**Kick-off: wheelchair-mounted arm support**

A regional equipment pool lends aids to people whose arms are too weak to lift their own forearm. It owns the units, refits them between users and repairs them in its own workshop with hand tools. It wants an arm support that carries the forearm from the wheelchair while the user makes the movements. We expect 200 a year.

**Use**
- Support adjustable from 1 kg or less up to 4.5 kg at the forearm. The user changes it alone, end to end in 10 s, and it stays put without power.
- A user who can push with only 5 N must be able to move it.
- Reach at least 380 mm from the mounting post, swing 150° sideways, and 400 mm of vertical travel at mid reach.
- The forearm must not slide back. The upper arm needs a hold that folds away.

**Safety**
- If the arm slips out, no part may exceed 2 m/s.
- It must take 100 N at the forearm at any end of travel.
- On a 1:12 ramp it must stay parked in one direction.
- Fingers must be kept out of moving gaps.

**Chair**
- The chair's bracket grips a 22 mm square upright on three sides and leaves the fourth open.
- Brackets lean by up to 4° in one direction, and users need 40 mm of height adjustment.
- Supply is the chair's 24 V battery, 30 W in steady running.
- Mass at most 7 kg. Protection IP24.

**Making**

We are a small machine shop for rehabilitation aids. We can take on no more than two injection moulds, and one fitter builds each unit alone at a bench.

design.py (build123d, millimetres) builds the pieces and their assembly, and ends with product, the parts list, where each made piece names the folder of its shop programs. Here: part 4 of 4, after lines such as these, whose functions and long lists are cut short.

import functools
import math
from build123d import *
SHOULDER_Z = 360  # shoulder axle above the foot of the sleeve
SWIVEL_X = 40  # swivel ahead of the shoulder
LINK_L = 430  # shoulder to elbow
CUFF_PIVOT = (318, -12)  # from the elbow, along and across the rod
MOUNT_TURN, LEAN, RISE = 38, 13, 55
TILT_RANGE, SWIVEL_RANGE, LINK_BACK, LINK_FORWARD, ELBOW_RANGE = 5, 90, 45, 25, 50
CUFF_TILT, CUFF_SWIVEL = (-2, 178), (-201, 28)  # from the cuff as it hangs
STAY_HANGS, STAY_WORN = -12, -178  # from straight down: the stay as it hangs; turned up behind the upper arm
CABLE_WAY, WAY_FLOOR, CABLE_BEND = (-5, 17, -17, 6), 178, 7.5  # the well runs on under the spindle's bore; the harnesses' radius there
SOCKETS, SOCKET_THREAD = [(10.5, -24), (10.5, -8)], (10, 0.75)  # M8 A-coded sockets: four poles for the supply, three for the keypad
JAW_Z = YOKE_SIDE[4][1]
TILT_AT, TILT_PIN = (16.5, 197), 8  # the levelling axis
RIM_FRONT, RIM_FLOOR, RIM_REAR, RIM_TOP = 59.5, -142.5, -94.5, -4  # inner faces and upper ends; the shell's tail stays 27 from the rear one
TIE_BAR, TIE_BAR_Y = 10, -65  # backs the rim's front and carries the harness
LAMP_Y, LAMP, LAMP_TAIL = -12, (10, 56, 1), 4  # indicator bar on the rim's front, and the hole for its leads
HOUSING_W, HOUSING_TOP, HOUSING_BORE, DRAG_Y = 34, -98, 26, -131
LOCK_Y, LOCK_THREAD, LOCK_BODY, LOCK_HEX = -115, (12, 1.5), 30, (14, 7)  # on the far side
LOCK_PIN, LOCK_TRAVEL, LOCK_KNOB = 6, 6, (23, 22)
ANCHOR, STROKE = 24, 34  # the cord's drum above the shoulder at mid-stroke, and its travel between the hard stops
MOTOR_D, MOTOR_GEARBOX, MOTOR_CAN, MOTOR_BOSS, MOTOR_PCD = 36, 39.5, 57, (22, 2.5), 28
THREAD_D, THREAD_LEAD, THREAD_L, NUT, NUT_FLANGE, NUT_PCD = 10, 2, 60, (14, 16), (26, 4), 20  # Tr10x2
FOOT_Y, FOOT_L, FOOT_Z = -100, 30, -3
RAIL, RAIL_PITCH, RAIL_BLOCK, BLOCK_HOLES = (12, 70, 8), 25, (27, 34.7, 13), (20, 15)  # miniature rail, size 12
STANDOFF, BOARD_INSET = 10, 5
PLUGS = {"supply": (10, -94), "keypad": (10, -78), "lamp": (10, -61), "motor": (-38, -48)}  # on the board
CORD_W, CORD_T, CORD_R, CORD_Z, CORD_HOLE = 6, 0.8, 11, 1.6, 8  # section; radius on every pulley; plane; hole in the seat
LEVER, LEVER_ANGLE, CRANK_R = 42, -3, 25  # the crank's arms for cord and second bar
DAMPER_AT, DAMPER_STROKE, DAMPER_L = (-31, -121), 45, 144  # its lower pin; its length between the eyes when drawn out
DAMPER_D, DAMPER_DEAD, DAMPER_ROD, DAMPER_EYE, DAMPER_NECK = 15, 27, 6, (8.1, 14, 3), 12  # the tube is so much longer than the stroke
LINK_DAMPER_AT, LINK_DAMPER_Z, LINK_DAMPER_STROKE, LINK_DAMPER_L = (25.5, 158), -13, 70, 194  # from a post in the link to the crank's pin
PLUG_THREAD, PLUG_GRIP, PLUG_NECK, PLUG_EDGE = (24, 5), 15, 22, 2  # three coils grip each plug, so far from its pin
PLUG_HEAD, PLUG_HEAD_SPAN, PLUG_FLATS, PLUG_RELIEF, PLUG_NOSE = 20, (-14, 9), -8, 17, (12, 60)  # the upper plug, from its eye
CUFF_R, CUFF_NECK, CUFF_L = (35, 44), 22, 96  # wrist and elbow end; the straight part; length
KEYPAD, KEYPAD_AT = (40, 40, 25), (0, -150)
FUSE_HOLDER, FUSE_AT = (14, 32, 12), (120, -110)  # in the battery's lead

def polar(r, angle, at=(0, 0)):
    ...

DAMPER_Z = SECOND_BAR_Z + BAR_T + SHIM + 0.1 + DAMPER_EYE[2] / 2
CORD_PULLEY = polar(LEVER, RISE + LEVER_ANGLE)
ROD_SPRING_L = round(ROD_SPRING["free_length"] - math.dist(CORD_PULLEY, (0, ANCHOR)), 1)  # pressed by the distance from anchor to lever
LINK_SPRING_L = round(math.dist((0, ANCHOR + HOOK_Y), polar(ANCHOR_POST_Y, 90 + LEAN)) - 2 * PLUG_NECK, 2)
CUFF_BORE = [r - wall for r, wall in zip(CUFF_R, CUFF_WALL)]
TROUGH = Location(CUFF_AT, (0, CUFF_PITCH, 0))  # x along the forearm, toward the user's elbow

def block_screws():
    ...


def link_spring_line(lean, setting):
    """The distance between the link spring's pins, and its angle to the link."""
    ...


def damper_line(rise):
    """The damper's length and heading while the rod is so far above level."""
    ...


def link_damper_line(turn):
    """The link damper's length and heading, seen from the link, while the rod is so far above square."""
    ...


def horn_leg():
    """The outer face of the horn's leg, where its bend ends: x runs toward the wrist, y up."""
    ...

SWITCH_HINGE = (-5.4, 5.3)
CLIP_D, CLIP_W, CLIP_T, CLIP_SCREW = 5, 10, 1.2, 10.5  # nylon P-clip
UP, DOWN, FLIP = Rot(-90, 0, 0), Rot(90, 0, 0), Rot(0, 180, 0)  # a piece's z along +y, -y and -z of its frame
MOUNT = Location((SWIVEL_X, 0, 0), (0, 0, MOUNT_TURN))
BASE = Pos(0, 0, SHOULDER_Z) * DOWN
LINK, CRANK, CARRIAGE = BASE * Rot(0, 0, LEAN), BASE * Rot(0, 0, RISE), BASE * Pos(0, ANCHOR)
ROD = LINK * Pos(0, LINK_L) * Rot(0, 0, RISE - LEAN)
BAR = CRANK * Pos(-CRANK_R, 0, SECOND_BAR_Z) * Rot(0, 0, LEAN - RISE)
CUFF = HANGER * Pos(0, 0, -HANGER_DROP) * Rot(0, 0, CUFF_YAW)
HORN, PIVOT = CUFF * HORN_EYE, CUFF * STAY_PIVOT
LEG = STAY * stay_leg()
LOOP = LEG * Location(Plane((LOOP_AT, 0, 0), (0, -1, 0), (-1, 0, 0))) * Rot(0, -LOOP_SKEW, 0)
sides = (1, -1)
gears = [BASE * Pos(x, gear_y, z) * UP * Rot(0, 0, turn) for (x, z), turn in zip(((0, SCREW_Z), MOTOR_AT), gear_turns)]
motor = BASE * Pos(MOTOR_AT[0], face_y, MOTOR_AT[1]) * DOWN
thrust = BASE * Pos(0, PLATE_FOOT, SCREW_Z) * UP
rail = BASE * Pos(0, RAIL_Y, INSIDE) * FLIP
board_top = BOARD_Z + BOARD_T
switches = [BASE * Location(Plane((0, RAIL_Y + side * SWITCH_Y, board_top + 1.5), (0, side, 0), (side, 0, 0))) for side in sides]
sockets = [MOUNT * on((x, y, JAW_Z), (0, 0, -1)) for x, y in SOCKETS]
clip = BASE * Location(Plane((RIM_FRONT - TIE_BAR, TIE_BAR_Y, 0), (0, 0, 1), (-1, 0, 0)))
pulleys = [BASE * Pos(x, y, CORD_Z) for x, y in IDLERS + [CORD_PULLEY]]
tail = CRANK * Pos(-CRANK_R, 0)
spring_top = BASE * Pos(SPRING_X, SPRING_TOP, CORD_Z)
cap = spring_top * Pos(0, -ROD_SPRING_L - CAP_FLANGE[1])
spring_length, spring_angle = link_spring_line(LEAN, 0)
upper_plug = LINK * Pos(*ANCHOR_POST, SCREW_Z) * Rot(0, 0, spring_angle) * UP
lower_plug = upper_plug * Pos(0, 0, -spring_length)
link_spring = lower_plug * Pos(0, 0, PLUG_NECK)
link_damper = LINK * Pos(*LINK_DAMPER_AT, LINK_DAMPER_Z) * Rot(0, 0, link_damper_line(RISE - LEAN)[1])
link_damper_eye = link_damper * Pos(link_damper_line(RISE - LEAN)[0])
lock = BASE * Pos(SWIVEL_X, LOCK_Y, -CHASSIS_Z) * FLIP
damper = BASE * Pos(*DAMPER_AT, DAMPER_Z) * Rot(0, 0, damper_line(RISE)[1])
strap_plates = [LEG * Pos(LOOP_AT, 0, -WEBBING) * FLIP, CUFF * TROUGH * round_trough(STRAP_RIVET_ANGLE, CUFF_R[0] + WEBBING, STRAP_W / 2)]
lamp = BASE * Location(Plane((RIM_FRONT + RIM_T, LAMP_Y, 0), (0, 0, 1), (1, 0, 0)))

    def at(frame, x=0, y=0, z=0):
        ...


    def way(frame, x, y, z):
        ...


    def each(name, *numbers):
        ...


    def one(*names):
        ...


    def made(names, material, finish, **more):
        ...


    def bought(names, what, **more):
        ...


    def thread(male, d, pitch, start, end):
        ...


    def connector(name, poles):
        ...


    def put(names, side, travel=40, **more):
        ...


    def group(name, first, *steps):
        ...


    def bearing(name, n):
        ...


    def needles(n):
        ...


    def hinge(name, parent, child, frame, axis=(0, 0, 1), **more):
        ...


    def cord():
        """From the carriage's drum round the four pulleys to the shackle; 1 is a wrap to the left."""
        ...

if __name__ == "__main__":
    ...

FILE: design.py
    def harness(socket, plug, side):
        """From a socket up through the spindle and the clip, and round a loop that lets the hatch be plugged outside the base."""
        (x, y), (px, py), lane, held = SOCKETS[socket], PLUGS[plug], 2 * side, CLIP_T + CLIP_D / 2
        top, loop = (BASE * Pos(SWIVEL_X, HOUSING_TOP + 6)).position, SWIVEL_X - 12 + 1.5 * side
        tail, across = MOUNT * Pos(x, y, JAW_Z + 15) * Rot(0, 0, math.degrees(math.atan2(-y, -lane - x))), math.hypot(x + lane, y)
        turn = math.degrees(math.acos(max(0, 1 - across / (2 * CABLE_BEND))))  # of each half of the S-bend under the spindle
        (out, up), (ahead, rise) = polar(CABLE_BEND, 180 - turn, (CABLE_BEND, 0)), polar(1, 90 - turn)
        bend = [["frame", at(tail, along, 0, up), way(tail, ahead, 0, rise)] for along in sorted({round(out, 2), round(across - out, 2)})]
        return [["frame", at(tail), ABOVE], *bend, ["tilt", at(tail, across, 0, 2 * up), ABOVE],
                ["tilt", at(MOUNT, -lane, 0, top.Z), ABOVE], *[["base", at(clip, 1.25 * side, along, held), ABOVE] for along in (-CLIP_W / 2, CLIP_W / 2)],
                ["base", at(BASE, loop + 16, TIE_BAR_Y + 16 - side, 13), NEAR], ["base", at(BASE, loop + 12, TIE_BAR_Y + 1, 33), BELOW],
                ["base", at(BASE, loop, py + 2, 14), FAR], ["base", at(BASE, loop - 9, py, -9), REAR], ["base", at(BASE, px, py, board_top + 8), FAR]]

    def motor_lead(side):
        (x, y), terminal = PLUGS["motor"], motor * Pos(0, side * 11.8, -MOTOR_GEARBOX - MOTOR_CAN - 4.5)
        lane = x - 5 + side
        return [["base", at(BASE, x + side, y, board_top + 8), NEAR], ["base", at(BASE, lane, y - 10, -13), BELOW], ["base", at(BASE, lane, y - 40, -13), BELOW],
                ["base", at(BASE, lane, y - 45, -8), NEAR], ["base", at(BASE, lane, y - 40, -3), ABOVE], ["base", at(BASE, lane, y + 22, -3), ABOVE], ["base", at(terminal), NEAR]]

    def lamp_lead(side):
        return [["base", at(lamp, side, 2), REAR], ["base", at(BASE, RIM_FRONT - 0.5, LAMP_Y - 6, side), BELOW], ["base", at(BASE, RIM_FRONT - 1, -42, side - 8), BELOW],
                ["base", at(BASE, 42, -58, side - 22), BELOW], ["base", at(BASE, 36, -92, side - 22), REAR], ["base", at(BASE, 30, -66, side - 20), ABOVE],
                ["base", at(BASE, 18, PLUGS["lamp"][1] + side, -12), REAR], ["base", at(BASE, PLUGS["lamp"][0], PLUGS["lamp"][1] + side, board_top + 8), FAR]]

    NEAR, FAR, ABOVE, BELOW, REAR = [0, -1, 0], [0, 1, 0], [0, 0, 1], [0, 0, -1], [-1, 0, 0]
    LEFT, ALONG, PULL, TAIL = way(MOUNT, -1, 0, 0), way(MOUNT, 0, 1, 0), way(link_spring, 0, 0, 1), way(CRANK, -1, 0, 0)
    SLACK, FRONT, BEHIND, BEFORE = way(link_spring, 0, 0, -1), way(LINK, 1, 0, 0), way(PIVOT, 0, 0, 1), way(PIVOT, 0, 0, -1)
    ELBOW_END, WRIST_END, OUTSIDE = way(CUFF * TROUGH, 1, 0, 0), way(CUFF * TROUGH, -1, 0, 0), way(HORN * horn_leg(), 0, 0, -1)
    GEAR_MOTOR = "planetary gear motor 36 mm, 24 V, 110 rpm, 1.5 N m"
    SCREW_SET = "trapezoidal lead screw Tr10x2 with bronze flange nut, end machined"
    RAIL_SET = "profile rail and carriage miniature 12, standard, 70 long, 2.84 kN"
    MICROSWITCH = "roller-lever microswitch 12.8 x 5.8, 3 A, with board pins"
    SLIDER = "linear slide potentiometer 10k, 45 mm travel, centre detent, with board pins"
    THRUST_BEARING = "double-row angular contact ball bearing 30/8-ZZ, 8 x 22 x 11"
    NEEDLE_BEARING = "drawn cup needle bearing HK0808, 8 x 12 x 8"
    CRANK_BEARING = "drawn cup needle bearing HK1210, 12 x 16 x 10"
    LINK_BEARING = "flanged ball bearing F6901-ZZ, 12 x 24 x 6"
    # Both dampers run free, with under 5 N of drag, while the cuff moves at less than 0.6 m/s. If the arm slips out, their valves shut:
    # one holds the crank to the base and the other the link to the crank, and the support creeps to its stops.
    DAMPER = "hydraulic speed limiter 6/15, stroke 45, 144 between eyes, both ways, free to 50 mm/s, then 600 N at 10 mm/s, for any position"
    LINK_DAMPER = "hydraulic speed limiter 6/15, stroke 70, 194 between bushed eyes 7 and 8, both ways, free to 80 mm/s, then 600 N at 10 mm/s, for any position"
    LOCK = "index plunger M12x1.5 x 30, pin 6, travel 6, with rest position"
    LINED = dict(material="mild steel strip with sintered bronze and PTFE lining", finish="tin-plated steel")
    BLACK = "black anodised"
    DOWEL = dict(material="hardened steel, 60 HRC", finish="ground steel")
    STEEL = dict(material="steel", finish="steel")
    STROKE_ENDS, CRANK_ENDS = [-STROKE / 2, STROKE / 2], [-RISE - ELBOW_RANGE, 0]
    CAP_RATE = round((math.dist(polar(LEVER, LEVER_ANGLE - ELBOW_RANGE), (0, ANCHOR)) - math.dist(CORD_PULLEY, (0, ANCHOR))) / (RISE + ELBOW_RANGE), 3)
    DAMPER_TRAVEL, DAMPER_SWING = (round(low - high, 2) for low, high in zip(damper_line(-ELBOW_RANGE), damper_line(RISE)))
    DAMPER_ENDS = {"damper": [0, DAMPER_TRAVEL], "damper eye": [0, DAMPER_SWING + RISE + ELBOW_RANGE]}
    CRANK_FREE = {"tilt": 0, "swivel": 0, "force": 0, "shoulder": 5 - LEAN}  # here the crank can turn from stop to stop
    UPRIGHT = {"tilt": 0, "swivel": 0, "force": 0, "shoulder": -LEAN}  # and here the elbow
    SQUARE = LEAN - RISE  # the elbow's turn that sets the rod square to the link
    LINK_DAMPER_ENDS = {"link damper": [round(link_damper_line(turn)[0] - link_damper_line(-SQUARE)[0], 2) for turn in (ELBOW_RANGE, -ELBOW_RANGE)],
                        "link damper eye": [round(link_damper_line(turn)[1] - link_damper_line(-SQUARE)[1] - turn - SQUARE, 2) for turn in (ELBOW_RANGE, -ELBOW_RANGE)]}
    SPRING_SWING = [round(link_spring_line(lean, STROKE / 2)[1] - spring_angle, 3) for lean in (-LINK_FORWARD, LINK_BACK)]
    STRUT_ENDS = [round(link_spring_line(0, -end)[0] - spring_length, 2) for end in STROKE_ENDS]  # with the link upright; leaning adds 4
    PLUG_ENDS = [((0, 0, 0), (0, 0, PLUG_GRIP)), ((0, 0, LINK_SPRING_L), (0, 0, LINK_SPRING_L - PLUG_GRIP))]

    product = {
        "name": "Wheelchair-mounted dynamic arm support",
        "yearly": 200,
        "pieces": {
            **made(["Chair sleeve"], "mild steel S235", "black paint"),
            **made(["Post", "Cross bar"], "stainless steel 304", "brushed stainless steel"),
            **made(["Stay"], "stainless spring steel 301", "black paint"),
            **made(["Clamp collar", "Axle pulley", "Cord pulley", "Key rod", "Damper sleeve", "Strut"], "stainless steel 303", "stainless steel"),
            **made(["Gaiter strip", "Gaiter wire"], "stainless steel 304", "stainless steel"), **made(["Strap plate"], "stainless steel 304", "black paint"),
            # 42CrMo4 is bought quenched and tempered, about 30 HRC, and bears 100 N at the cuff against any stop
            **made(["Rod", "Hanger"], "alloy steel 42CrMo4", "satin nickel"),
            **made(["Spindle", "Elbow axle", "Stop post", "Elbow post", "Anchor post", "Damper post", "Cord pin"], "alloy steel 42CrMo4", "blackened steel"),
            **made(["Second bar", "Keeper"], "structural steel S355", "zinc steel"),
            **made(["Yoke", "Tilt block", "Near chassis", "Far chassis", "Hatch", "Near link plate", "Far link plate"], "aluminium 6061-T6", BLACK),
            **made(["Elbow hub", "Socket cap", "End piece"], "aluminium 7075-T6", BLACK), **made(["Horn"], "aluminium 5052-H32", BLACK),
            **made(["Swivel housing", "Motor plate", "Spring seat", "Idler bracket", "Spring cap", "Tie bar",
                    "Link tube", "Axle spacer", "Elbow spacer", "Hub spacer", "Anchor spacer", "Crush sleeve"], "aluminium 6061-T6", "aluminium"),
            **made(["Carriage", "Crank", "Shackle"], "aluminium 7075-T6", "aluminium"),
            **made(["Guide sleeve", "Pulley spacer"], "phosphor bronze", "bronze"),
            **made(["Lower plug"], "aluminium 7075-T6", "aluminium", threads=[thread(True, *PLUG_THREAD, (0, 0, PLUG_NECK + PLUG_GRIP), (0, 0, PLUG_NECK))]),
            **made(["Upper plug"], "aluminium 7075-T6", "aluminium", threads=[thread(True, *PLUG_THREAD, (0, 0, -PLUG_NECK - PLUG_GRIP), (0, 0, -PLUG_NECK))]),
            **made(["Gear"], "steel C45", "blackened steel"),
            **made(["Idler pin", "Crank pin", "Shoulder axle"], "bearing steel 100Cr6", "ground steel"),
            **made(["Rod spring"], "spring steel", "zinc steel"),
            **made(["Link spring"], "spring steel", "zinc steel", threads=[thread(False, *PLUG_THREAD, *ends) for ends in PLUG_ENDS]),
            **made(["Near cover", "Far cover", "Rim", "Near shell", "Far shell"], "ABS", "glossy black plastic"),
            **made(["Cuff shell", "Switch cam", "Cord guard"], "PA12", "black plastic"),
            **made(["Guide tube", "Cable bush"], "PVC", "grey plastic"),
            **made(["Buffer"], "TPU", "amber rubber"),
            **made(["Liner", "Wrist strap", "Strap tape", "Flap", "Under flap", "Flap tape", "Arm loop", "Loop tape", "Gaiter"], "fabric", "black fabric"),
            **made(["Arm pad", "Horn pad"], "foam", "black foam"),
            **made(["Board"], "FR4", "green"),
            # Every screw, set screw and plain nut goes in with medium thread locker, except those of covers, shells, rim, board, sleeve and tilt clamp.
            # The preload screw has a locking patch instead, and the stay's stud a lock nut, so that they can be set again.
            **bought(["Sleeve screw"], "ISO7380 M6x10", finish="blackened steel"), **bought(["Yoke bolt"], "ISO4762 M6x30"),
            **bought(["Clamp screw"], "ISO4762 M8x40", finish="stainless steel"),
            **bought(["Cover screw", "Shell screw"], "ISO7380 M3x8", finish="stainless steel"),
            **bought(["Rim screw", "Cam screw", "Guard screw"], "ISO7380 M3x8", finish="blackened steel"),
            **bought(["End screw"], "ISO10642 M3x10", finish="blackened steel"), **bought(["Strip screw"], "ISO7380 M3x10", finish="blackened steel"),
            **bought(["Key rod screw"], "ISO10642 M3x16"), **bought(["Retaining screw"], "ISO7380 M3x8"), **bought(["Damper screw"], "ISO7380 M5x10"),
            **bought(["Preload screw"], "ISO4762 M5x25"),
            **bought(["Post screw"], "ISO10642 M5x12"), **bought(["Damper clip"], "DIN6799 7"), **bought(["Strut stop"], "ISO2338 3x20"),
            **bought(["Stay stud"], "STUD M4x15", finish="blackened steel"), **bought(["Stay nut"], "ISO10511 M4", finish="blackened steel"),
            **bought(["Stay washer"], "NYLON M4", finish="black plastic"), **bought(["Wave washer"], "DIN137 M4", finish="blackened steel"),
            **bought(["Board screw"], "ISO7380 M3x6"), **bought(["Nut screw"], "ISO7380 M3x10"), **bought(["Keeper screw", "Clip screw"], "ISO7380 M4x10"),
            **bought(["Socket screw"], "ISO7380 M4x10", finish="blackened steel"), **bought(["Hanger screw"], "ISO7380 M4x8", finish="blackened steel"),
            **bought(["Chassis screw", "Link screw"], "ISO10642 M4x12"), **bought(["Tube screw"], "ISO10642 M4x25"), **bought(["Bracket screw"], "ISO10642 M4x16"),
            **bought(["Motor screw"], "ISO10642 M3x12"), **bought(["Hatch screw"], "ISO10642 M3x8"), **bought(["Stop post screw"], "ISO10642 M5x10"),
            **bought(["Rail screw"], "ISO4762 M3x8"), **bought(["Block screw"], "ISO4762 M3x25"), **bought(["Gear set screw"], "ISO4026 M4x5"),
            **bought(["Gear nut"], "ISO4035 M6"), **bought(["Damper washer", "Clamp washer"], "ISO7089 M8"), **bought(["Yoke washer"], "ISO7089 M6"),
            **bought(["Hanger washer"], "ISO7089 M4"), **bought(["Retaining washer"], "ISO7089 M3"),
            **bought(["Dowel"], "ISO2338 3x8"), **bought(["Rail pin"], "ISO2338 3x6"),
            **bought(["Tilt pin"], "ISO2338 8x80"), **bought(["Peg"], "ISO2338 6x20"), **bought(["Rod pin"], "ISO2338 3x12"),
            **bought(["Rivet"], "RIVET 2x5", finish="blackened steel"), **bought(["Horn rivet"], "RIVET 4x7", finish="blackened steel"),
            **bought(["Swivel stop pin"], "hardened dowel pin 8 m6 x 30, steel, ISO 8734", grams=11.8, **DOWEL),
            **bought(["Bar pin"], "hardened dowel pin 8 m6 x 20, steel, ISO 8734", grams=7.9, **DOWEL),
            **bought(["Hanger pin"], "hardened dowel pin 4 m6 x 14, steel, ISO 8734", grams=1.4, material=DOWEL["material"], finish="blackened steel"),
            **bought(["Hook pin"], "hardened dowel pin 4 m6 x 10, steel, ISO 8734", grams=1, **DOWEL),
            **bought(["Shackle pin"], "hardened dowel pin 4 m6 x 12, steel, ISO 8734", grams=1.2, **DOWEL),
            **bought(["Hanger bush", "Hook bush"], "PTFE-lined steel bush 4 x 5.5 x 4, ISO 3547", grams=0.34, **LINED),
            **bought(["Strut bush"], "PTFE-lined steel bush 6 x 8 x 10, ISO 3547", grams=1.65, **LINED),
            **bought(["Anchor bush"], "PTFE-lined steel bush 10 x 12 x 12, ISO 3547", grams=3.11, **LINED),
            **bought(["Swivel bearing inner", "Swivel bearing outer"], "BEARING 6903"),
            **bought(["Link bearing inner"], LINK_BEARING, grams=3.9, **STEEL), **bought(["Link bearing outer"], LINK_BEARING, grams=8.1, **STEEL),
            **bought(["Pivot bearing inner", "Pivot bearing outer"], "BEARING 6001"),
            **bought(["Pulley bearing inner", "Pulley bearing outer"], "thin ball bearing 6701-ZZ, 12 x 18 x 4", grams=1.6, **STEEL),
            **bought(["Thrust bearing inner"], THRUST_BEARING, grams=6, **STEEL), **bought(["Thrust bearing outer"], THRUST_BEARING, grams=14, **STEEL),
            **bought(["Needle cup", "Needles"], NEEDLE_BEARING, grams=1.4, **STEEL),
            **bought(["Crank cup"], CRANK_BEARING, grams=2.5, **STEEL), **bought(["Crank needles"], CRANK_BEARING, grams=2.1, **STEEL),
            **bought(["Ear bush"], "flanged plain bush 6 x 8 x 6, flange 12 x 1, self-lubricating", material="pom", finish="black plastic", grams=0.3),
            **bought(["Damper tube"], DAMPER, grams=45, **STEEL), **bought(["Damper rod"], DAMPER, grams=23, **STEEL),
            **bought(["Link damper tube"], LINK_DAMPER, grams=62, **STEEL), **bought(["Link damper rod"], LINK_DAMPER, grams=30, **STEEL),
            **bought(["Lock body"], LOCK, material="zinc steel", finish="zinc steel", grams=23, threads=[thread(True, *LOCK_THREAD, (0, 0, -1), (0, 0, -LOCK_BODY))]),
            **bought(["Lock plunger"], LOCK, material="steel pin, blackened, with a pa6 knob", finish="black plastic", grams=17),
            **bought(["Axle shim"], "shim ring 12 x 18 x 1, steel, DIN 988", grams=1.1, **STEEL),
            **bought(["Bar shim"], "shim ring 8 x 14 x 0.5, steel, DIN 988", grams=0.4, **STEEL),
            **bought(["Pulley washer", "Hub shim"], "shim ring 7 x 13 x 1.5, hardened steel, DIN 988", grams=1.1, **STEEL),
            **bought(["Rail washer"], "spring lock washer M3, DIN 7980, square section, 3.1 x 5.6 x 1", grams=0.1, **STEEL),
            **bought(["Circlip"], "shaft circlip DIN 471 17 x 1, groove 16.2 x 1.1", material="spring steel", finish="blackened spring steel", grams=0.8, flexible=True),
            **bought(["Drag screw"], "self-locking set screw with nylon tip M5 x 12, thread patch, socket 2.5", material="steel", finish="black steel", grams=1.2, threads=[thread(True, 5, 0.8, (0, 0, 1.2), (0, 0, 12))]),
            **bought(["Tube plug"], "tube end plug for tube 18 x 18 x 1-2", material="polyethylene", finish="black plastic", grams=1.7),
            **bought(["Hole plug"], "hole plug 16 mm, flat head 20, panel 0.8 to 3.2", material="pa66", finish="black plastic", grams=0.95),
            **bought(["Cable clip"], "nylon P-clip 5 mm, 10 wide, M4, black", material="pa6", finish="black plastic", grams=0.6),
            **bought(["Standoff"], "brass standoff M3 x 10, tapped through", material="brass", finish="brass", grams=1.8,
                     threads=[thread(False, 3, 0.5, (0, 0, z), (0, 0, STANDOFF / 2)) for z in (0, STANDOFF)]),
            **bought(["Gearbox"], GEAR_MOTOR, grams=182, threads=[thread(False, 3, 0.5, (*p, 0), (*p, -7)) for p in (polar(MOTOR_PCD / 2, 45 + 90 * k) for k in range(4))], **STEEL),
            **bought(["Motor"], GEAR_MOTOR, material="zinc steel", finish="grey zinc steel", grams=215),
            **bought(["Motor shaft"], GEAR_MOTOR, grams=11, **STEEL),
            **bought(["Lead screw"], SCREW_SET, grams=42, threads=[thread(True, 6, 1, (0, 0, -26), (0, 0, -21.5))], **STEEL),
            **bought(["Lead nut"], SCREW_SET, material="bronze", finish="bronze", grams=25),
            **bought(["Rail"], RAIL_SET, material="bearing steel", finish="ground steel", grams=46),
            **bought(["Rail block"], RAIL_SET, material="bearing steel", finish="ground steel", grams=34,
                     threads=[thread(False, 3, 0.5, (x, y - FOOT_Y, RAIL_BLOCK[2]), (x, y - FOOT_Y, RAIL_BLOCK[2] - 3.5)) for x, y in block_screws()]),
            **bought(["Limit switch"], MICROSWITCH, material="pbt", finish="black plastic", grams=0.5),
            **bought(["Switch lever"], MICROSWITCH, material="stainless steel 301", finish="stainless steel", grams=0.2),
            **bought(["Potentiometer"], SLIDER, material="zinc steel", finish="zinc steel", grams=6.6),
            **bought(["Wiper"], SLIDER, material="pom", finish="black plastic", grams=0.5),
            **connector("Supply", 4), **connector("Keypad", 3),
            **bought(["Fuse holder"], "in-line fuse holder with 3 A blade fuse, 32 V", material="PVC", finish="black plastic", grams=9),
            **bought(["Indicator"], "membrane LED bar, five blue lamps, 5 V 20 mA, self-adhesive, with tail", material="polyester", finish="#1f4fd0 plastic", grams=1),
            **bought(["Keypad"], "two-button keypad 40 x 40 x 25, momentary switches, 5 V, with lead", material="ABS", finish="black plastic", grams=50),
        },
        "bodies": {
            "frame": one("Chair sleeve"),
            "tilt": one("Tilt block", "Clamp washer", "Clamp collar", "Clamp screw", "Spindle", "Cable bush", "Circlip") + each("Swivel bearing inner", 1, 2),
            "base": one("Swivel housing", "Swivel stop pin", "Drag screw", "Lock body", "Rim", "Indicator", "Near chassis", "Far chassis", "Near cover", "Far cover", "Shoulder axle",
                        "Pulley spacer", "Guide sleeve", "Axle shim", "Stop post", "Stop post screw", "Buffer", "Motor plate", "Gearbox", "Motor", "Thrust bearing outer",
                        "Rail", "Board", "Potentiometer", "Spring seat", "Idler bracket", "Guide tube", "Rod spring", "Damper sleeve", "Damper screw",
                        "Hole plug", "Tie bar", "Cable clip", "Clip screw", "Hatch", "Keeper", "Cord guard", "Gaiter", "Gaiter strip")
            + [c for name in ("Swivel bearing outer", "Keeper screw", "Limit switch", "Bracket screw", "Idler pin", "Pulley washer", "Needles", "Crank needles",
                              "Link bearing inner", "Pulley bearing inner", "Guard screw", "Rim screw", "Strip screw", "Rail pin", "Key rod", "Key rod screw",
                              "Retaining washer", "Retaining screw") for c in each(name, 1, 2)]
            + [c for name in ("Motor screw", "Standoff", "Board screw") for c in each(name, 1, 2, 3, 4)]
            + each("Axle spacer", 1, 3) + each("Rail washer", 1, 2, 3) + each("Rail screw", 1, 2, 3) + each("Dowel", *range(1, 8))
            + each("Chassis screw", *range(1, 19)) + each("Cover screw", *range(1, 7)) + each("Hatch screw", *range(1, 7)),
            "lock": ["Lock plunger-1"],
            "rotor": ["Motor shaft-1", "Gear-2", "Gear set screw-2"],
            "screw": one("Lead screw", "Gear", "Gear set screw", "Gear nut", "Thrust bearing inner"),
            "carriage": one("Carriage", "Lead nut", "Hook pin", "Cord pin", "Rail block", "Switch cam", "Wiper") + each("Nut screw", 1, 2) + each("Cam screw", 1, 2) + each("Block screw", 1, 2, 3, 4),
            "upper lever": ["Switch lever-1"], "lower lever": ["Switch lever-2"],
            "first idler": ["Cord pulley-1", "Needle cup-1"], "second idler": ["Cord pulley-2", "Needle cup-2"], "crank pulley": ["Cord pulley-3", "Needle cup-3"],
            "axle pulley": ["Axle pulley-1"] + each("Pulley bearing outer", 1, 2),
            "cap": one("Spring cap", "Shackle", "Shackle pin", "Preload screw"),
            "crank": one("Crank", "Crank pin", "Bar pin", "Damper washer") + ["Pulley washer-3"] + each("Needles", 3, 4) + each("Crank cup", 1, 2) + each("Bar shim", 1, 2),
            "second bar": ["Second bar-1"] + each("Needle cup", 4, 5),
            "damper rod": ["Damper rod-1"], "damper tube": ["Damper tube-1"], "link damper rod": ["Link damper rod-1"], "link damper tube": ["Link damper tube-1"],
            "upper plug": one("Upper plug", "Anchor bush", "Strut bush", "Strut stop"), "lower plug": one("Lower plug", "Hook bush", "Strut"),

            "link": one("Near link plate", "Far link plate", "Link tube", "Anchor post", "Elbow post", "Elbow axle", "Elbow spacer", "Hub spacer", "Near shell", "Far shell",
                        "Anchor spacer", "Damper post", "Damper clip", "Link spring", "Gaiter wire")
            + ["Buffer-2", "Axle spacer-2"] + each("Link bearing outer", 1, 2) + each("Pivot bearing inner", 1, 2)
            + each("Tube screw", *range(1, 7)) + each("Link screw", 1, 2) + each("Post screw", 1, 2, 3) + each("Shell screw", *range(1, 7)),
            "rod": one("Elbow hub", "Socket cap", "Rod", "End piece", "End screw", "Rod pin") + ["Crank pin-2", "Needles-5"]
            + [c for name in ("Pivot bearing outer", "Hub shim", "Socket screw", "Hanger bush") for c in each(name, 1, 2)],
            "hanger": one("Hanger", "Hanger pin", "Hanger washer", "Hanger screw"),
            "cuff": one("Cuff shell", "Liner", "Wrist strap", "Strap tape", "Flap", "Under flap", "Flap tape", "Horn", "Horn pad", "Stay washer", "Wave washer", "Stay stud", "Stay nut")
            + each("Horn rivet", 1, 2) + each("Ear bush", 1, 2) + each("Rivet", 3, 4) + ["Strap plate-2"],
            "stay": one("Stay", "Arm loop", "Loop tape", "Arm pad", "Strap plate") + each("Rivet", 1, 2),
        },
        "joins": [
            ["Post-1", "Cross bar-1", "weld"],  # TIG, all round
            *[[a, b, "press"] for a, b in [
                ("Tube plug-1", "Cross bar-1"), ("Tube plug-2", "Cross bar-1"), ("Tilt pin-1", "Yoke-1"), ("Peg-1", "Yoke-1"),
                ("Spindle-1", "Tilt block-1"), ("Swivel stop pin-1", "Swivel housing-1"), ("Dowel-7", "Far chassis-1"),
                ("Shoulder axle-1", "Near chassis-1"), ("Thrust bearing outer-1", "Motor plate-1"), ("Hook pin-1", "Carriage-1"), ("Cord pin-1", "Carriage-1"),
                ("Shackle pin-1", "Shackle-1"), ("Elbow axle-1", "Near link plate-1"), ("Crank pin-1", "Crank-1"), ("Bar pin-1", "Crank-1"),
                ("Crank pin-2", "Elbow hub-1"), ("Rod pin-1", "Socket cap-1"), ("Hanger pin-1", "Hanger-1"),
                ("Buffer-1", "Stop post-1"), ("Buffer-2", "Elbow post-1"), ("Hook bush-1", "Lower plug-1"),
                ("Anchor bush-1", "Upper plug-1"), ("Strut bush-1", "Upper plug-1"), ("Strut stop-1", "Upper plug-1"), ("Stay stud-1", "Horn-1")]],
            *[[f"{a}-{n}", b, "press"] for n in (1, 2) for a, b in [
                ("Swivel bearing outer", "Swivel housing-1"), ("Idler pin", "Idler bracket-1"), ("Crank cup", "Crank-1"),
                ("Pivot bearing outer", "Elbow hub-1"), ("Rail pin", "Near chassis-1"), ("Ear bush", "Cuff shell-1"), ("Hanger bush", "End piece-1")]],
            *[[c, "Near chassis-1", "press"] for c in each("Dowel", *range(1, 7))],
            *[[f"Needle cup-{n}", f"Cord pulley-{n}", "press"] for n in (1, 2, 3)],
            *[[c, "Second bar-1", "press"] for c in each("Needle cup", 4, 5)],
            *[[a, b, "glue"] for a, b in [("Indicator-1", "Rim-1"), ("Tie bar-1", "Rim-1"), ("Guide tube-1", "Spring seat-1"), ("Cable bush-1", "Spindle-1"), ("Strut-1", "Lower plug-1"),
                                            ("Horn pad-1", "Horn-1")]],
            *[[a, b, "glue"] for a, b in [  # removable retaining compound: a press would pinch these thin rings
                ("Swivel bearing inner-1", "Spindle-1"), ("Swivel bearing inner-2", "Spindle-1"), ("Link bearing outer-1", "Near link plate-1"),
                ("Link bearing outer-2", "Far link plate-1"), ("Pulley bearing outer-1", "Axle pulley-1"), ("Pulley bearing outer-2", "Axle pulley-1")]],
            *[[c, "Cuff shell-1", "glue"] for c in one("Liner", "Flap", "Strap tape")],
            # Strap, flaps and loop are loop-faced, and close on their hook tapes.
            *[[a, b, "sew"] for a, b in [("Under flap-1", "Liner-1"), ("Flap tape-1", "Flap-1"), ("Loop tape-1", "Arm loop-1"), ("Arm pad-1", "Arm loop-1")]],
            ["Hole plug-1", "Rim-1", "snap"],
            *[[c, "Board-1", "solder"] for c in ("Potentiometer-1", "Limit switch-1", "Limit switch-2")],
        ],
        "joints": [
            hinge("tilt", "frame", "tilt", MOUNT * Pos(0, *TILT_AT), (1, 0, 0), range=[-TILT_RANGE, TILT_RANGE], holds_by=["Clamp washer-1", "Yoke-1"]),
            hinge("swivel", "tilt", "base", MOUNT * Pos(0, 0, SHOULDER_Z + RIM_FLOOR), range=[MOUNT_TURN - 90 - SWIVEL_RANGE, MOUNT_TURN - 90 + SWIVEL_RANGE], holds_by="hand"),
            # In use the drag screw only damps the swivel, with 0.1 N m. For driving the plunger is turned out of its rest position, and drops into the spindle at the swivel's middle.
            {"name": "swivel lock", "type": "slide", "on": "base", "moves": "lock", "at": at(lock), "axis": NEAR, "range": [0, LOCK_TRAVEL], "after": {"swivel": MOUNT_TURN - 90},
             "holds_by": one("Lock plunger", "Lock body")},
            hinge("shoulder", "base", "link", BASE, range=[-LINK_FORWARD - LEAN, LINK_BACK - LEAN], after={"tilt": 0, "swivel": 0, "force": 0, "elbow": SQUARE}),
            hinge("elbow", "link", "rod", ROD, range=[SQUARE - ELBOW_RANGE, SQUARE + ELBOW_RANGE], after=UPRIGHT, holds_by="load"),
            # Crank, link, second bar and elbow hub are a parallelogram: the crank turns as the rod does, and the elbow's stops are the bar's too.
            hinge("crank", "base", "crank", BASE, range=list(CRANK_ENDS), after=CRANK_FREE, holds_by="load"),
            hinge("damper eye", "crank", "damper rod", tail * Pos(0, 0, DAMPER_Z), range=DAMPER_ENDS["damper eye"], after=CRANK_FREE, holds_by="load"),
            {"name": "damper", "type": "slide", "on": "damper rod", "moves": "damper tube", "at": at(damper, DAMPER_NECK + DAMPER_STROKE + DAMPER_DEAD), "axis": way(damper, -1, 0, 0),
             "range": DAMPER_ENDS["damper"], "after": CRANK_FREE, "holds_by": "load"},
            hinge("second bar", "crank", "second bar", BAR, range=[-SQUARE - ELBOW_RANGE, -SQUARE + ELBOW_RANGE], after=UPRIGHT, holds_by="load"),
            hinge("link damper eye", "crank", "link damper rod", link_damper_eye, range=LINK_DAMPER_ENDS["link damper eye"], after=UPRIGHT, holds_by="load"),
            {"name": "link damper", "type": "slide", "on": "link damper rod", "moves": "link damper tube", "at": at(link_damper, DAMPER_NECK + LINK_DAMPER_STROKE + DAMPER_DEAD),
             "axis": way(link_damper, -1, 0, 0), "range": LINK_DAMPER_ENDS["link damper"], "after": UPRIGHT, "holds_by": "load"},
            hinge("spring eye", "link", "upper plug", upper_plug * DOWN, range=SPRING_SWING, after={"tilt": 0, "swivel": 0, "force": STROKE / 2, "elbow": SQUARE}, holds_by="load"),
            {"name": "strut", "type": "slide", "on": "upper plug", "moves": "lower plug", "at": at(upper_plug, 0, 0, -PLUG_NOSE[1]), "axis": SLACK, "range": STRUT_ENDS,
             "after": {"tilt": 0, "swivel": 0, "shoulder": -LEAN, "elbow": SQUARE}, "holds_by": "load"},
            hinge("cuff tilt", "rod", "hanger", ROD * Pos(CUFF_PIVOT), range=list(CUFF_TILT), holds_by="load"),
            hinge("cuff swivel", "hanger", "cuff", CUFF, range=list(CUFF_SWIVEL), holds_by="load"),
            hinge("stay", "cuff", "stay", PIVOT, holds_by=["Wave washer-1", "Stay-1"]),
            {"name": "force", "type": "slide", "on": "base", "moves": "carriage", "at": at(rail), "axis": ABOVE, "range": STROKE_ENDS, "after": {"shoulder": -LEAN, "elbow": SQUARE}},
            hinge("lead screw", "base", "screw", thrust),
            hinge("motor", "base", "rotor", gears[1]),
            {"name": "spring cap", "type": "slide", "on": "base", "moves": "cap", "at": at(cap), "axis": ABOVE, "range": [-2, 52]},
            *[hinge(name, "base", name, place) for name, place in zip(("first idler", "second idler"), pulleys)],
            hinge("crank pulley", "crank", "crank pulley", pulleys[2]),
            hinge("axle pulley", "base", "axle pulley", BASE * Pos(0, 0, CORD_Z)),
            *[hinge(name, "base", name, place * Pos(SWITCH_HINGE), (0, 0, -1), range=[0, 10.5]) for name, place in zip(("upper lever", "lower lever"), switches)],
        ],
        "loops": [{"between": ["second bar", "rod"], "at": at(BAR, 0, LINK_L), "axis": NEAR}, {"between": ["damper tube", "base"], "at": at(damper), "axis": NEAR},
                  {"between": ["link damper tube", "link"], "at": at(link_damper), "axis": NEAR}, {"between": ["lower plug", "carriage"], "at": at(lower_plug), "axis": NEAR}],
        "slings": [["Gaiter-1", "base", "link"]],
        "couples": [
            {"follows": "lead screw", "drive": "force", "ratio": -360 / THREAD_LEAD, "between": ["Lead screw-1", "Lead nut-1"], "unit": True},
            {"follows": "motor", "drive": "lead screw", "ratio": -1, "between": ["Gear-2", "Gear-1"]},
            {"follows": "spring cap", "drive": "crank", "ratio": -CAP_RATE, "cable": True},
        ],
        "followers": [{"joint": name, "between": [f"Switch lever-{n}", "Switch cam-1"], "toward": -1} for n, name in ((1, "upper lever"), (2, "lower lever"))],
        "stops": [
            *[{"joint": "tilt", "at": side * TILT_RANGE, "between": ["Clamp screw-1", "Yoke-1"]} for side in sides],
            *[{"joint": "swivel", "at": MOUNT_TURN - 90 + side * SWIVEL_RANGE, "between": ["Swivel stop pin-1", "Tilt block-1"]} for side in sides],
            *[{"joint": "shoulder", "at": end - LEAN, "between": ["Far link plate-1", "Buffer-1"]} for end in (-LINK_FORWARD, LINK_BACK)],
            *[{"joint": name, "at": square + side * ELBOW_RANGE, "between": ["Elbow hub-1", "Buffer-2"]} for name, square in (("elbow", SQUARE), ("second bar", -SQUARE)) for side in sides],
            *[{"joint": name, "at": end, "between": ["Crank-1", "Buffer-1"]} for name, ends in {"crank": CRANK_ENDS, **DAMPER_ENDS}.items() for end in ends],
            *[{"joint": name, "at": end, "between": ["Elbow hub-1", "Buffer-2"]} for name, ends in LINK_DAMPER_ENDS.items() for end in ends],
            *[{"joint": "spring eye", "at": end, "between": ["Far link plate-1", "Buffer-1"]} for end in SPRING_SWING],
            *[{"joint": name, "at": end, "between": ["Carriage-1", "Guide sleeve-1"]} for name, ends in (("force", STROKE_ENDS), ("strut", STRUT_ENDS)) for end in ends],
            *[{"joint": "cuff tilt", "at": end, "between": ["Hanger-1", "End piece-1"]} for end in CUFF_TILT],
            *[{"joint": "cuff swivel", "at": end, "between": ["Cuff shell-1", meets]} for end, meets in zip(CUFF_SWIVEL, one("Rod", "End piece"))],
        ],
        "springs": [
            {"copy": "Rod spring-1", "from": ["base", at(spring_top)], "to": ["cap", at(spring_top, 0, -ROD_SPRING_L)]},
            {"copy": "Link spring-1", "from": ["lower plug", at(link_spring)], "to": ["upper plug", at(link_spring, 0, 0, LINK_SPRING_L)]},
        ],
        # 1.5 N m at 110 rpm through 34:34 gears on a Tr10x2 screw of 28 % efficiency, which locks itself
        "drives": [{"joint": "force", "by": ["Gearbox-1", "Motor shaft-1"], "rated": 1300, "peak": 1950, "speed": 3.7}],
        "tools": [{"on": "Cuff shell-1", "at": at(CUFF * TROUGH, CUFF_L / 3, 0, -CUFF_BORE[0]), "payload_kg": 4.5}],
        # 24 V, 2 A: chair battery, 3 A fuse in the lead, supply plug and socket, harness, J1, 2 A fuse, diode against reversed polarity.
        #   Motor, 1 A (limited to 1.5 A by the shunt): DRV8870 bridge, J2, two motor leads.
        # 5 V, 50 mA: regulator on the board.
        #   Keypad: its plug and socket, harness, J3, two inputs of the controller; the motor runs only while a button is held.
        #   Indicator, 20 mA: a transistor, J4 and two leads; its five lamps light together. Limit switches, potentiometer and buzzer are on the board.
        # The controller stops the carriage 15 either side of mid-stroke, where the cuff lifts 8 and 44 N; then come the limit switches, then the hard stops.
        # There is no brake, encoder, stop button or fan: the screw holds the setting without power.
        # Its contacts are crimped to the socket's leads, and go into their housing once they are through the spindle.
        "cables": [
            {"d": CORD_T, "finish": "yellow aramid ribbon", "through": cord()},
            {"d": 2.4, "finish": "red rubber", "through": harness(0, "supply", 1)},
            {"d": 2.4, "finish": "grey rubber", "through": harness(1, "keypad", -1)},
            *[{"d": 1.3, "finish": f"{colour} rubber", "through": motor_lead(side)} for colour, side in zip(("red", "black"), sides)],
            *[{"d": 0.5, "finish": f"{colour} plastic", "through": lamp_lead(side)} for colour, side in zip(("red", "black"), sides)],
            {"d": 3.5, "finish": "black rubber", "through": [["frame", at(sockets[0], 0, 0, 42.5), BELOW], ["frame", at(MOUNT, 21, -31, 80), way(MOUNT, 0.2, -0.2, -1)],
                                                            ["frame", [FUSE_AT[0], FUSE_AT[1] + FUSE_HOLDER[1] / 2, FUSE_HOLDER[2] / 2], NEAR]]},
            {"d": 3.5, "finish": "black rubber", "through": [["frame", at(sockets[1], 0, 0, 42.5), BELOW], ["frame", at(MOUNT, 10, -8, 82), BELOW], ["frame", at(MOUNT, -30, -14, 62), way(MOUNT, -1, -0.6, 0)],
                                                            ["frame", [KEYPAD_AT[0], KEYPAD_AT[1] + KEYPAD[1] / 2, 8], NEAR]]},
        ],
        "order": [
            {"put": ["Chair sleeve-1"]},
            group("bracket", ["Post-1"], put(["Cross bar-1"], ABOVE), put(["Tube plug-1"], way(MOUNT, 0, -1, 0)), put(["Tube plug-2"], ALONG)),
            put(["@bracket"], ABOVE, 60), put(each("Sleeve screw", 1, 2), ALONG),
            group("yoke", ["Yoke-1"], put(one("Supply socket", "Keypad socket", "Peg"), BELOW)), put(["@yoke"], ABOVE), put(each("Crush sleeve", 1, 2), LEFT),
            put(each("Yoke washer", 1, 2), LEFT), put(each("Yoke bolt", 1, 2), LEFT, 70),
            group("tilt", ["Tilt block-1"], put(["Spindle-1"], ABOVE), put(["Cable bush-1"], ABOVE, 90)), put(["@tilt"], ABOVE),
            put(["Tilt pin-1"], LEFT, 90), put(["Clamp washer-1"], LEFT), put(["Clamp collar-1"], LEFT), put(["Clamp screw-1"], LEFT),
            group("swivel", ["Swivel housing-1"], put(bearing("Swivel", 1), BELOW), put(bearing("Swivel", 2), ABOVE), put(["Swivel stop pin-1"], BELOW),
                  put(["Rim-1"], BELOW, 150), put(each("Rim screw", 1, 2), BELOW)),
            put(["@swivel"], ABOVE, 70), put(["Circlip-1"], ABOVE), put(["Drag screw-1"], FAR),
            group("near side", ["Near chassis-1"], put(["Shoulder axle-1"], FAR), put(each("Dowel", *range(1, 7)) + each("Rail pin", 1, 2), FAR), put(["Rail-1"], FAR),
                  put(each("Rail washer", 1, 2, 3), FAR), put(each("Rail screw", 1, 2, 3), FAR), put(["Rail block-1"], BELOW, 70)),
            put(["@near side"], NEAR, 90), put(each("Chassis screw", 1, 2, 3, 4), NEAR), put(["Axle spacer-1"], FAR, 90),
            group("tie", ["Tie bar-1"], put(["Cable clip-1"], REAR), put(["Clip screw-1"], REAR)), put(["@tie"], REAR, 30), put(["Chassis screw-9"], NEAR),
            # The indicator's leads are laid while the base is open; their contacts go into their housing once they are through the rim.
            put(["Indicator-1"], [1, 0, 0]),
            group("near link", ["Near link plate-1"], put(bearing("Link", 1), NEAR), put(one("Elbow axle", "Elbow post", "Anchor post"), FAR), put(one("Link screw", "Post screw"), NEAR),
                  put(["Buffer-2"], FAR, 50), put(["Axle spacer-2"], FAR, 70), put(["Near shell-1"], NEAR, 50), put(each("Shell screw", 1, 2, 3), NEAR)),
            put(["@near link"], FAR, 90), put(["Guide sleeve-1"], FAR, 80),
            # The link spring is a cartridge too: with both plugs screwed in it is stretched in a jig, and the stop is pressed in above the strut.
            group("lower plug", ["Lower plug-1"], put(["Hook bush-1"], FAR), put(["Strut-1"], PULL)), group("upper plug", ["Upper plug-1"], put(["Strut bush-1"], SLACK)),
            group("link spring", ["Link spring-1"], put(["@lower plug"], SLACK, 310), put(["@upper plug"], PULL, 50), put(["Strut stop-1"], way(upper_plug, 1, 0, 0)), put(["Anchor bush-1"], FAR)),
            group("slide", ["Carriage-1"], put(["Lead nut-1"], BELOW), put(each("Nut screw", 1, 2), BELOW), put(["Cord pin-1"], FAR), put(["@link spring"], PULL, 20), put(["Hook pin-1"], NEAR)),
            *[group(f"gear {n}", [f"Gear-{n}"], put([f"Gear set screw-{n}"], way(gear, 1, 0, 0))) for n, gear in enumerate(gears, 1)],
            group("drive", ["Motor plate-1"], put(bearing("Thrust", 1), BELOW), put(["Keeper-1"], BELOW), put(each("Keeper screw", 1, 2), BELOW), put(["Lead screw-1"], ABOVE),
                  put(one("Gearbox", "Motor", "Motor shaft"), ABOVE), put(each("Motor screw", 1, 2, 3, 4), BELOW), put(["@gear 1"], BELOW), put(["@gear 2"], BELOW),
                  put(["Gear nut-1"], BELOW), put(["@slide"], ABOVE, 50)),
            # With the link upright and the carriage at its top stop, the cartridge's eye slips onto the anchor post unloaded; so it comes off for service, too.
            put(["@drive"], FAR, 90), put(each("Chassis screw", 5, 6), NEAR), put(each("Block screw", 1, 2, 3, 4), FAR), put(["Switch cam-1"], FAR), put(each("Cam screw", 1, 2), FAR),
            *[group(f"pulley {n}", [f"Cord pulley-{n}"], put(needles(n), NEAR)) for n in (1, 2, 3)],
            # The shackle's pin goes through one loop of the cord. The rod spring is shut in on the bench, and goes in as a cartridge.
            group("shackle", ["Shackle-1"], put(["Shackle pin-1"], NEAR)),
            group("spring", ["Spring seat-1"], put(each("Key rod", 1, 2), BELOW), put(each("Key rod screw", 1, 2), ABOVE), put(["Idler bracket-1"], ABOVE), put(each("Bracket screw", 1, 2), ABOVE),
                  put(each("Pulley washer", 1, 2), FAR), put(["@pulley 1"], FAR), put(["@pulley 2"], FAR), put(each("Idler pin", 1, 2), FAR), put(["Guide tube-1"], BELOW),
                  put(["@shackle"], BELOW, 70), put(["Rod spring-1"], BELOW, 130), put(["Spring cap-1"], BELOW, 50), put(each("Retaining washer", 1, 2), BELOW),
                  put(each("Retaining screw", 1, 2), BELOW), put(["Preload screw-1"], BELOW)),
            put(["@spring"], FAR, 90), put(each("Chassis screw", 7, 8), NEAR),
            group("axle pulley", ["Axle pulley-1"], put(bearing("Pulley", 1), NEAR), put(bearing("Pulley", 2), FAR)), put(["@axle pulley"], FAR, 60), put(["Pulley spacer-1"], FAR, 60),
            group("hub", ["Elbow hub-1"], put(bearing("Pivot", 1), NEAR), put(["Hub spacer-1"], FAR), put(bearing("Pivot", 2), FAR)),
            group("bar", ["Second bar-1"], put(needles(4), NEAR), put(needles(5), NEAR)),
            group("damper", one("Damper tube", "Damper rod")), group("link damper", one("Link damper tube", "Link damper rod")),
            group("linkage", ["Crank-1"], put(one("Crank cup", "Crank needles"), NEAR), put(["Crank cup-2", "Crank needles-2"], FAR), put(["Pulley washer-3"], NEAR), put(["@pulley 3"], NEAR),
                  put(["@link damper"], way(link_damper, -1, 0, 0)), put(["Crank pin-1"], NEAR),
                  put(["@bar"], TAIL), put(each("Bar shim", 1, 2) + ["Damper washer-1"], TAIL), put(["@damper"], TAIL), put(["Bar pin-1"], FAR),
                  put(["Hub shim-2"], NEAR), put(["Hub shim-1"], NEAR), put(["@hub"], NEAR), put(["Crank pin-2"], FAR)),
            # The cord is laid slack round the pulleys, and its other loop is buttoned over the cord pin's head.
            put(["@linkage"], FAR, 70), put(["Damper sleeve-1"], FAR), put(["Damper screw-1"], FAR),
            put(["Cord guard-1"], FAR), put(each("Guard screw", 1, 2), ABOVE, 15), put(one("Elbow spacer", "Anchor spacer", "Axle shim"), FAR),
            group("far link", ["Far link plate-1"], put(bearing("Link", 2), FAR), put(["Link tube-1"], NEAR), put(each("Tube screw", *range(1, 7)), FAR),
                  put(["Damper post-1"], NEAR), put(["Post screw-3"], FAR)),
            put(["@far link"], FAR, 50), put(["Link screw-2", "Post screw-2"], FAR), put(["Damper clip-1"], FRONT, 15),
            group("gaiter", ["Gaiter-1"], put(["Gaiter wire-1"], FAR, 70)), put(["@gaiter"], FAR, 80), put(["Gaiter strip-1"], REAR), put(each("Strip screw", 1, 2), REAR),
            put(["Far shell-1"], FAR, 50), put(each("Shell screw", 4, 5, 6), FAR), put(["Axle spacer-3"], FAR),
            group("board", ["Board-1"], put(one("Potentiometer", "Wiper"), NEAR), *[put([f"Limit switch-{n}", f"Switch lever-{n}"], NEAR) for n in (1, 2)]),
            group("far side", ["Far chassis-1"], put(one("Stop post") + ["Dowel-7"], NEAR), put(["Stop post screw-1"], FAR), put(["Buffer-1"], NEAR)),
            put(["@far side"], FAR, 50), put(each("Chassis screw", *range(10, 19)), FAR), put(one("Lock body", "Lock plunger"), FAR),
            group("hatch", ["Hatch-1"], put(each("Standoff", 1, 2, 3, 4), NEAR), put(each("Hatch screw", 1, 2, 3, 4), FAR), put(["@board"], NEAR), put(each("Board screw", 1, 2, 3, 4), NEAR)),
            # The leads are plugged in first; the carriage stands at mid-stroke and the wiper in its detent. Then the preload screw is set.
            put(["@hatch"], FAR, 50), put(each("Hatch screw", 5, 6), FAR), put(["Hole plug-1"], BELOW, 20),
            put(["Near cover-1"], NEAR), put(each("Cover screw", 1, 2, 3), NEAR), put(["Far cover-1"], FAR), put(each("Cover screw", 4, 5, 6), FAR),
            group("rod", ["Rod-1"], put(["End piece-1"], way(ROD, 1, 0, 0)), put(["End screw-1"], way(ROD, 0, -1, 0)), put(["Hanger bush-1"], FAR), put(["Hanger bush-2"], FAR),
                  put(["Hanger-1"], [1, 0, 0]), put(["Hanger pin-1"], FAR)),
            put(["@rod"], FAR), put(["Socket cap-1"], FAR), put(["Rod pin-1"] + each("Socket screw", 1, 2), FAR),
            group("band", ["Arm loop-1"], put(["Loop tape-1"], way(LOOP, 0, 0, 1))),
            group("loop", ["Stay-1"], put(["@band"], way(LEG, 0, 0, -1), 10), put(["Strap plate-1"], way(LEG, 0, 0, -1), 10), put(each("Rivet", 1, 2), way(LEG, 0, 0, 1)),
                  put(["Arm pad-1"], way(LEG, 0, 0, -1), 10)),
            group("flap", ["Flap-1"], put(["Flap tape-1"], ELBOW_END)), group("liner", ["Liner-1"], put(["Under flap-1"], ELBOW_END, 80)),
            group("horn", ["Horn-1"], put(["Stay stud-1"], BEFORE, 20), put(["Horn pad-1"], BEFORE, 20)),
            group("cuff", ["Cuff shell-1"], put(["Ear bush-1"], ABOVE), put(["Ear bush-2"], BELOW), put(["@horn"], OUTSIDE, 20), put(each("Horn rivet", 1, 2), OUTSIDE),
                  put(["Stay washer-1"], BEHIND), put(["@loop"], BEHIND), put(["Wave washer-1"], BEHIND), put(["Stay nut-1"], BEHIND),
                  put(["Strap tape-1"], WRIST_END), put(["Wrist strap-1"], WRIST_END), put(["Strap plate-2"], way(strap_plates[1], 0, 0, 1)), put(each("Rivet", 3, 4), way(strap_plates[1], 0, 0, 1)),
                  put(["@flap"], ELBOW_END, 80), put(["@liner"], ELBOW_END, 100)),
            put(["@cuff"], BELOW), put(["Hanger washer-1"], BELOW), put(["Hanger screw-1"], BELOW),
            *[put(one(f"{name} plug", f"{name} plug ring"), BELOW, 20) for name in ("Supply", "Keypad")], put(one("Keypad", "Fuse holder"), ABOVE),
        ],
        "show": [
            {"move": {"tilt": 0, "swivel": 0, "shoulder": -8, "elbow": -47, "cuff tilt": 55, "stay": STAY_WORN - STAY_HANGS, "force": -15}, "seconds": 1.5},
            {"move": {"tilt": 0, "swivel": -70, "shoulder": -35, "elbow": -30, "cuff tilt": 65, "cuff swivel": -40, "force": -15}, "seconds": 1.5},
            {"move": {"tilt": 0, "swivel": -20, "shoulder": 15, "elbow": -50, "cuff tilt": 35, "cuff swivel": -10, "force": 15}, "seconds": 2},
            {"move": {"tilt": 0, "swivel": 0, "shoulder": 0, "elbow": 0, "cuff tilt": 0, "cuff swivel": 0, "stay": 0, "force": 0}, "seconds": 1.5},
        ],
        "carries": [{"on": ["Cuff shell-1"], "newtons": 44}],
        "stands": False, "mounted": ["Chair sleeve-1"],
        # The gaiter and the shells' round hubs shed splashes; what gets past them drains from rim and yoke, by a varnished board and potted sockets.
        "spec": {"grams": 6300, "volts": 24, "watts": 30, "ip": 24},
    }
